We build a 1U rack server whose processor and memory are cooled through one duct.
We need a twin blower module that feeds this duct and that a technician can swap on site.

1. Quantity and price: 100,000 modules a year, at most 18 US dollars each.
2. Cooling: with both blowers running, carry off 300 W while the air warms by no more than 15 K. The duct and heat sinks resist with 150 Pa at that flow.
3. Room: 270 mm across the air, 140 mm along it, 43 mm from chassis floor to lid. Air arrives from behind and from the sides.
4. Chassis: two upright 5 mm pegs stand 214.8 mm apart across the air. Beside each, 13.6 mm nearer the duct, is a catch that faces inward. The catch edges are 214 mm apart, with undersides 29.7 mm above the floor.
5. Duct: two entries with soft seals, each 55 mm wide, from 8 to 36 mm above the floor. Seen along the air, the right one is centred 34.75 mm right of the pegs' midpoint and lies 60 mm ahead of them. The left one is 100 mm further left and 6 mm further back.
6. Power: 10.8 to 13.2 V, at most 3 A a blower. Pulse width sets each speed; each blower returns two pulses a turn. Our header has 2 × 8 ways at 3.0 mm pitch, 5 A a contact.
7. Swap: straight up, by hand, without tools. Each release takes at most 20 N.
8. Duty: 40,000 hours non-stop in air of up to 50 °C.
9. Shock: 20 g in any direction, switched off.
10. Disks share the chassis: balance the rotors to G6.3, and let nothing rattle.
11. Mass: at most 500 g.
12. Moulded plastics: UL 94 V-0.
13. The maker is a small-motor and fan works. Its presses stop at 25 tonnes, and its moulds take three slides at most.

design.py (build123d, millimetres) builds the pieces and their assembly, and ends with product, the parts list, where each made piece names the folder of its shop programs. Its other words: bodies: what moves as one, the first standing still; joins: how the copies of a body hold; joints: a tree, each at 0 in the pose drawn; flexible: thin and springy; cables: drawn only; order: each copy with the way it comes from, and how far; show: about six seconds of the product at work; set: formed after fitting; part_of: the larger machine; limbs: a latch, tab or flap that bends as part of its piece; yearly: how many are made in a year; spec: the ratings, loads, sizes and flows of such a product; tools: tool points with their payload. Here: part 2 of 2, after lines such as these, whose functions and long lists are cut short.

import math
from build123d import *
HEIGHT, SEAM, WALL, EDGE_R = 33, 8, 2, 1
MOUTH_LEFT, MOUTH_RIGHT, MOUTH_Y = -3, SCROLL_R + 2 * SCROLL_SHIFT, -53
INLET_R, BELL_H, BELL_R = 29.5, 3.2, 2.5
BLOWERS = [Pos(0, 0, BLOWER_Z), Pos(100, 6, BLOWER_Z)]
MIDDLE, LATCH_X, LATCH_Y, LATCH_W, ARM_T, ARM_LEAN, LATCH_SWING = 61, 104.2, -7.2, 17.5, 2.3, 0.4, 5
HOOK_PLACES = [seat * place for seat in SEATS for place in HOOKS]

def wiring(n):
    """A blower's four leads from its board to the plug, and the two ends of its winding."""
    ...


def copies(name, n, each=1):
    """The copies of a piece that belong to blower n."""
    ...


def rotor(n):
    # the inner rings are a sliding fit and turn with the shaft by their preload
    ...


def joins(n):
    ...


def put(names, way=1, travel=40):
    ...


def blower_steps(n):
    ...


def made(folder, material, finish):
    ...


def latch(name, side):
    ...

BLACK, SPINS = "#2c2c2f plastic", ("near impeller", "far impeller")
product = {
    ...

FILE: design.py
    "pieces": {
        "Carrier": made("carrier", "PC-ABS V0", BLACK),
        "Foam pad": made("foam_pad", "foam", "black foam"),
        "Floor pad": made("floor_pad", "foam", "black foam"),
        "Housing": made("housing", "PBT-GF30 V0", BLACK),
        "Inlet cover": made("inlet_cover", "PBT-GF30 V0", BLACK),
        "Impeller": made("impeller", "PBT-GF30 V0", BLACK),
        "Bearing tube": made("bearing_tube", "brass C360", "brass"),
        "Rotor cup": made("rotor_cup", "steel DC01", "zinc steel"),
        "Bush": {**made("bush", "brass C260", "brass"), "set": True},
        "Shaft": made("shaft", "stainless steel 420", "stainless steel"),
        "Preload spring": made("preload_spring", "spring steel", "steel"),
        "Lamination": made("lamination", "electrical steel M400-50A", "steel"),
        "Bobbin": made("bobbin", "PBT-GF30 V0", "white plastic"),
        "Driver board": made("driver_board", "FR4", "green plastic"),
        "Round label": made("round_label", "PET", "white plastic"),
        "Long label": made("long_label", "PET", "white plastic"),
        "Small label": made("small_label", "PET", "white plastic"),
        "Tape": made("tape", "PET", "white plastic"),
        "Touch dot": made("touch_dot", "PET", "#8cc4ee plastic"),
        "Bearing inner ring": {"bought": "shielded ball bearing 684ZZ, 4 x 9 x 4, radial play MC3", "material": "bearing steel", "finish": "steel"},
        "Bearing outer ring": {"bought": "shielded ball bearing 684ZZ, 4 x 9 x 4, radial play MC3", "material": "bearing steel", "finish": "steel"},
        "Shim": {"bought": "bearing spacer washer 4 x 5.5 x 0.3", "material": "stainless steel", "finish": "stainless steel", "grams": 0.03},
        "Retaining ring": {"bought": "shaft circlip DIN 471 4 x 0.4, groove 3.8 x 0.5", "material": "spring steel", "finish": "blackened steel", "grams": 0.04, "flexible": True},
        "Ring magnet": {"bought": "bonded ferrite ring magnet 38.55 x 34 x 14, 4 poles, 0.29 T, UL 94 V-0", "material": "ferrite", "finish": "dark grey plastic", "grams": 13.5},
        "Balance putty": {"bought": "epoxy balancing putty", "material": "epoxy resin", "finish": "grey plastic", "grams": 0.035},
        # only the wire is bought; the rating is that of the whole blower
        "Motor winding": {"bought": "enamelled copper wire 0.53, class 180, 4 x 32 turns, for a blower fan motor 12 V 32 W, 38 CFM 600 Pa", "material": "copper", "finish": "copper", "grams": 11},
        "Terminal pin": {"bought": "knurled terminal pin 1 x 6, tinned brass", "material": "brass", "finish": "tin", "grams": 0.04},
        "Plug": {"bought": "crimp plug 2 x 8 ways, 3.0 mm pitch, with 8 contacts, 5 A, UL 94 V-0", "material": "nylon", "finish": "#3a3a3c plastic", "grams": 3},
    },
    "bodies": {"frame": [], "near rotor": rotor(0), "far rotor": rotor(1)},
    "joins": [*joins(0), *joins(1), ["Long label-1", "Housing-1", "glue"], ["Small label-1", "Housing-1", "glue"], ["Tape-1", "Housing-2", "glue"],
              ["Touch dot-1", "Carrier-1", "glue"], ["Touch dot-2", "Carrier-1", "glue"],
              ["Floor pad-1", "Carrier-1", "glue"], ["Floor pad-2", "Carrier-1", "glue"]],
    "joints": [{"name": name, "type": "hinge", "on": "frame", "moves": body, "at": list(at.position), "axis": [0, 0, -1]}
               for name, body, at in zip(SPINS, ("near rotor", "far rotor"), BLOWERS)],
    "limbs": [latch("left latch", -1), latch("right latch", 1)],
    "cables": [*wiring(0), *wiring(1)],
    "order": [*blower_steps(0), *blower_steps(1), {"put": ["Carrier-1"]}, put(copies("Foam pad", 0, len(HOOK_PLACES))), put(copies("Floor pad", 0, 2), -1), put("@blower 1", 1, 50), put("@blower 2", 1, 50),
              put("Plug-1"),  # the leads' crimped contacts are pushed into it
              put(["Long label-1", "Small label-1", "Tape-1", "Touch dot-1", "Touch dot-2"])],
    "show": [{"move": {"left latch": LATCH_SWING, "right latch": LATCH_SWING}, "seconds": 0.7}, {"move": {"left latch": 0, "right latch": 0}, "seconds": 0.5},
             {"move": {name: 2160 for name in SPINS}, "seconds": 5, "steady": True}],
    "spec": {"volts": 12, "watts": 64, "grams": 450,
             "flows": [{"of": "air", "in": list((at * Pos(INLET_R - 3, 0, 1)).position), "out": list((at * Pos(MOUTH_RIGHT / 2, MOUTH_Y + 2, HEIGHT / 2)).position)} for at in BLOWERS],
             "swap": {"pull": [0, 0, 1], "grip": "Carrier-1", "release": "left latch", "tools": False},  # both latches are squeezed
             "air": {"in": [0, 1, 0], "watts": 300, "rise": 15}},  # the air comes from behind and turns up into the inlets; both blowers are needed
}
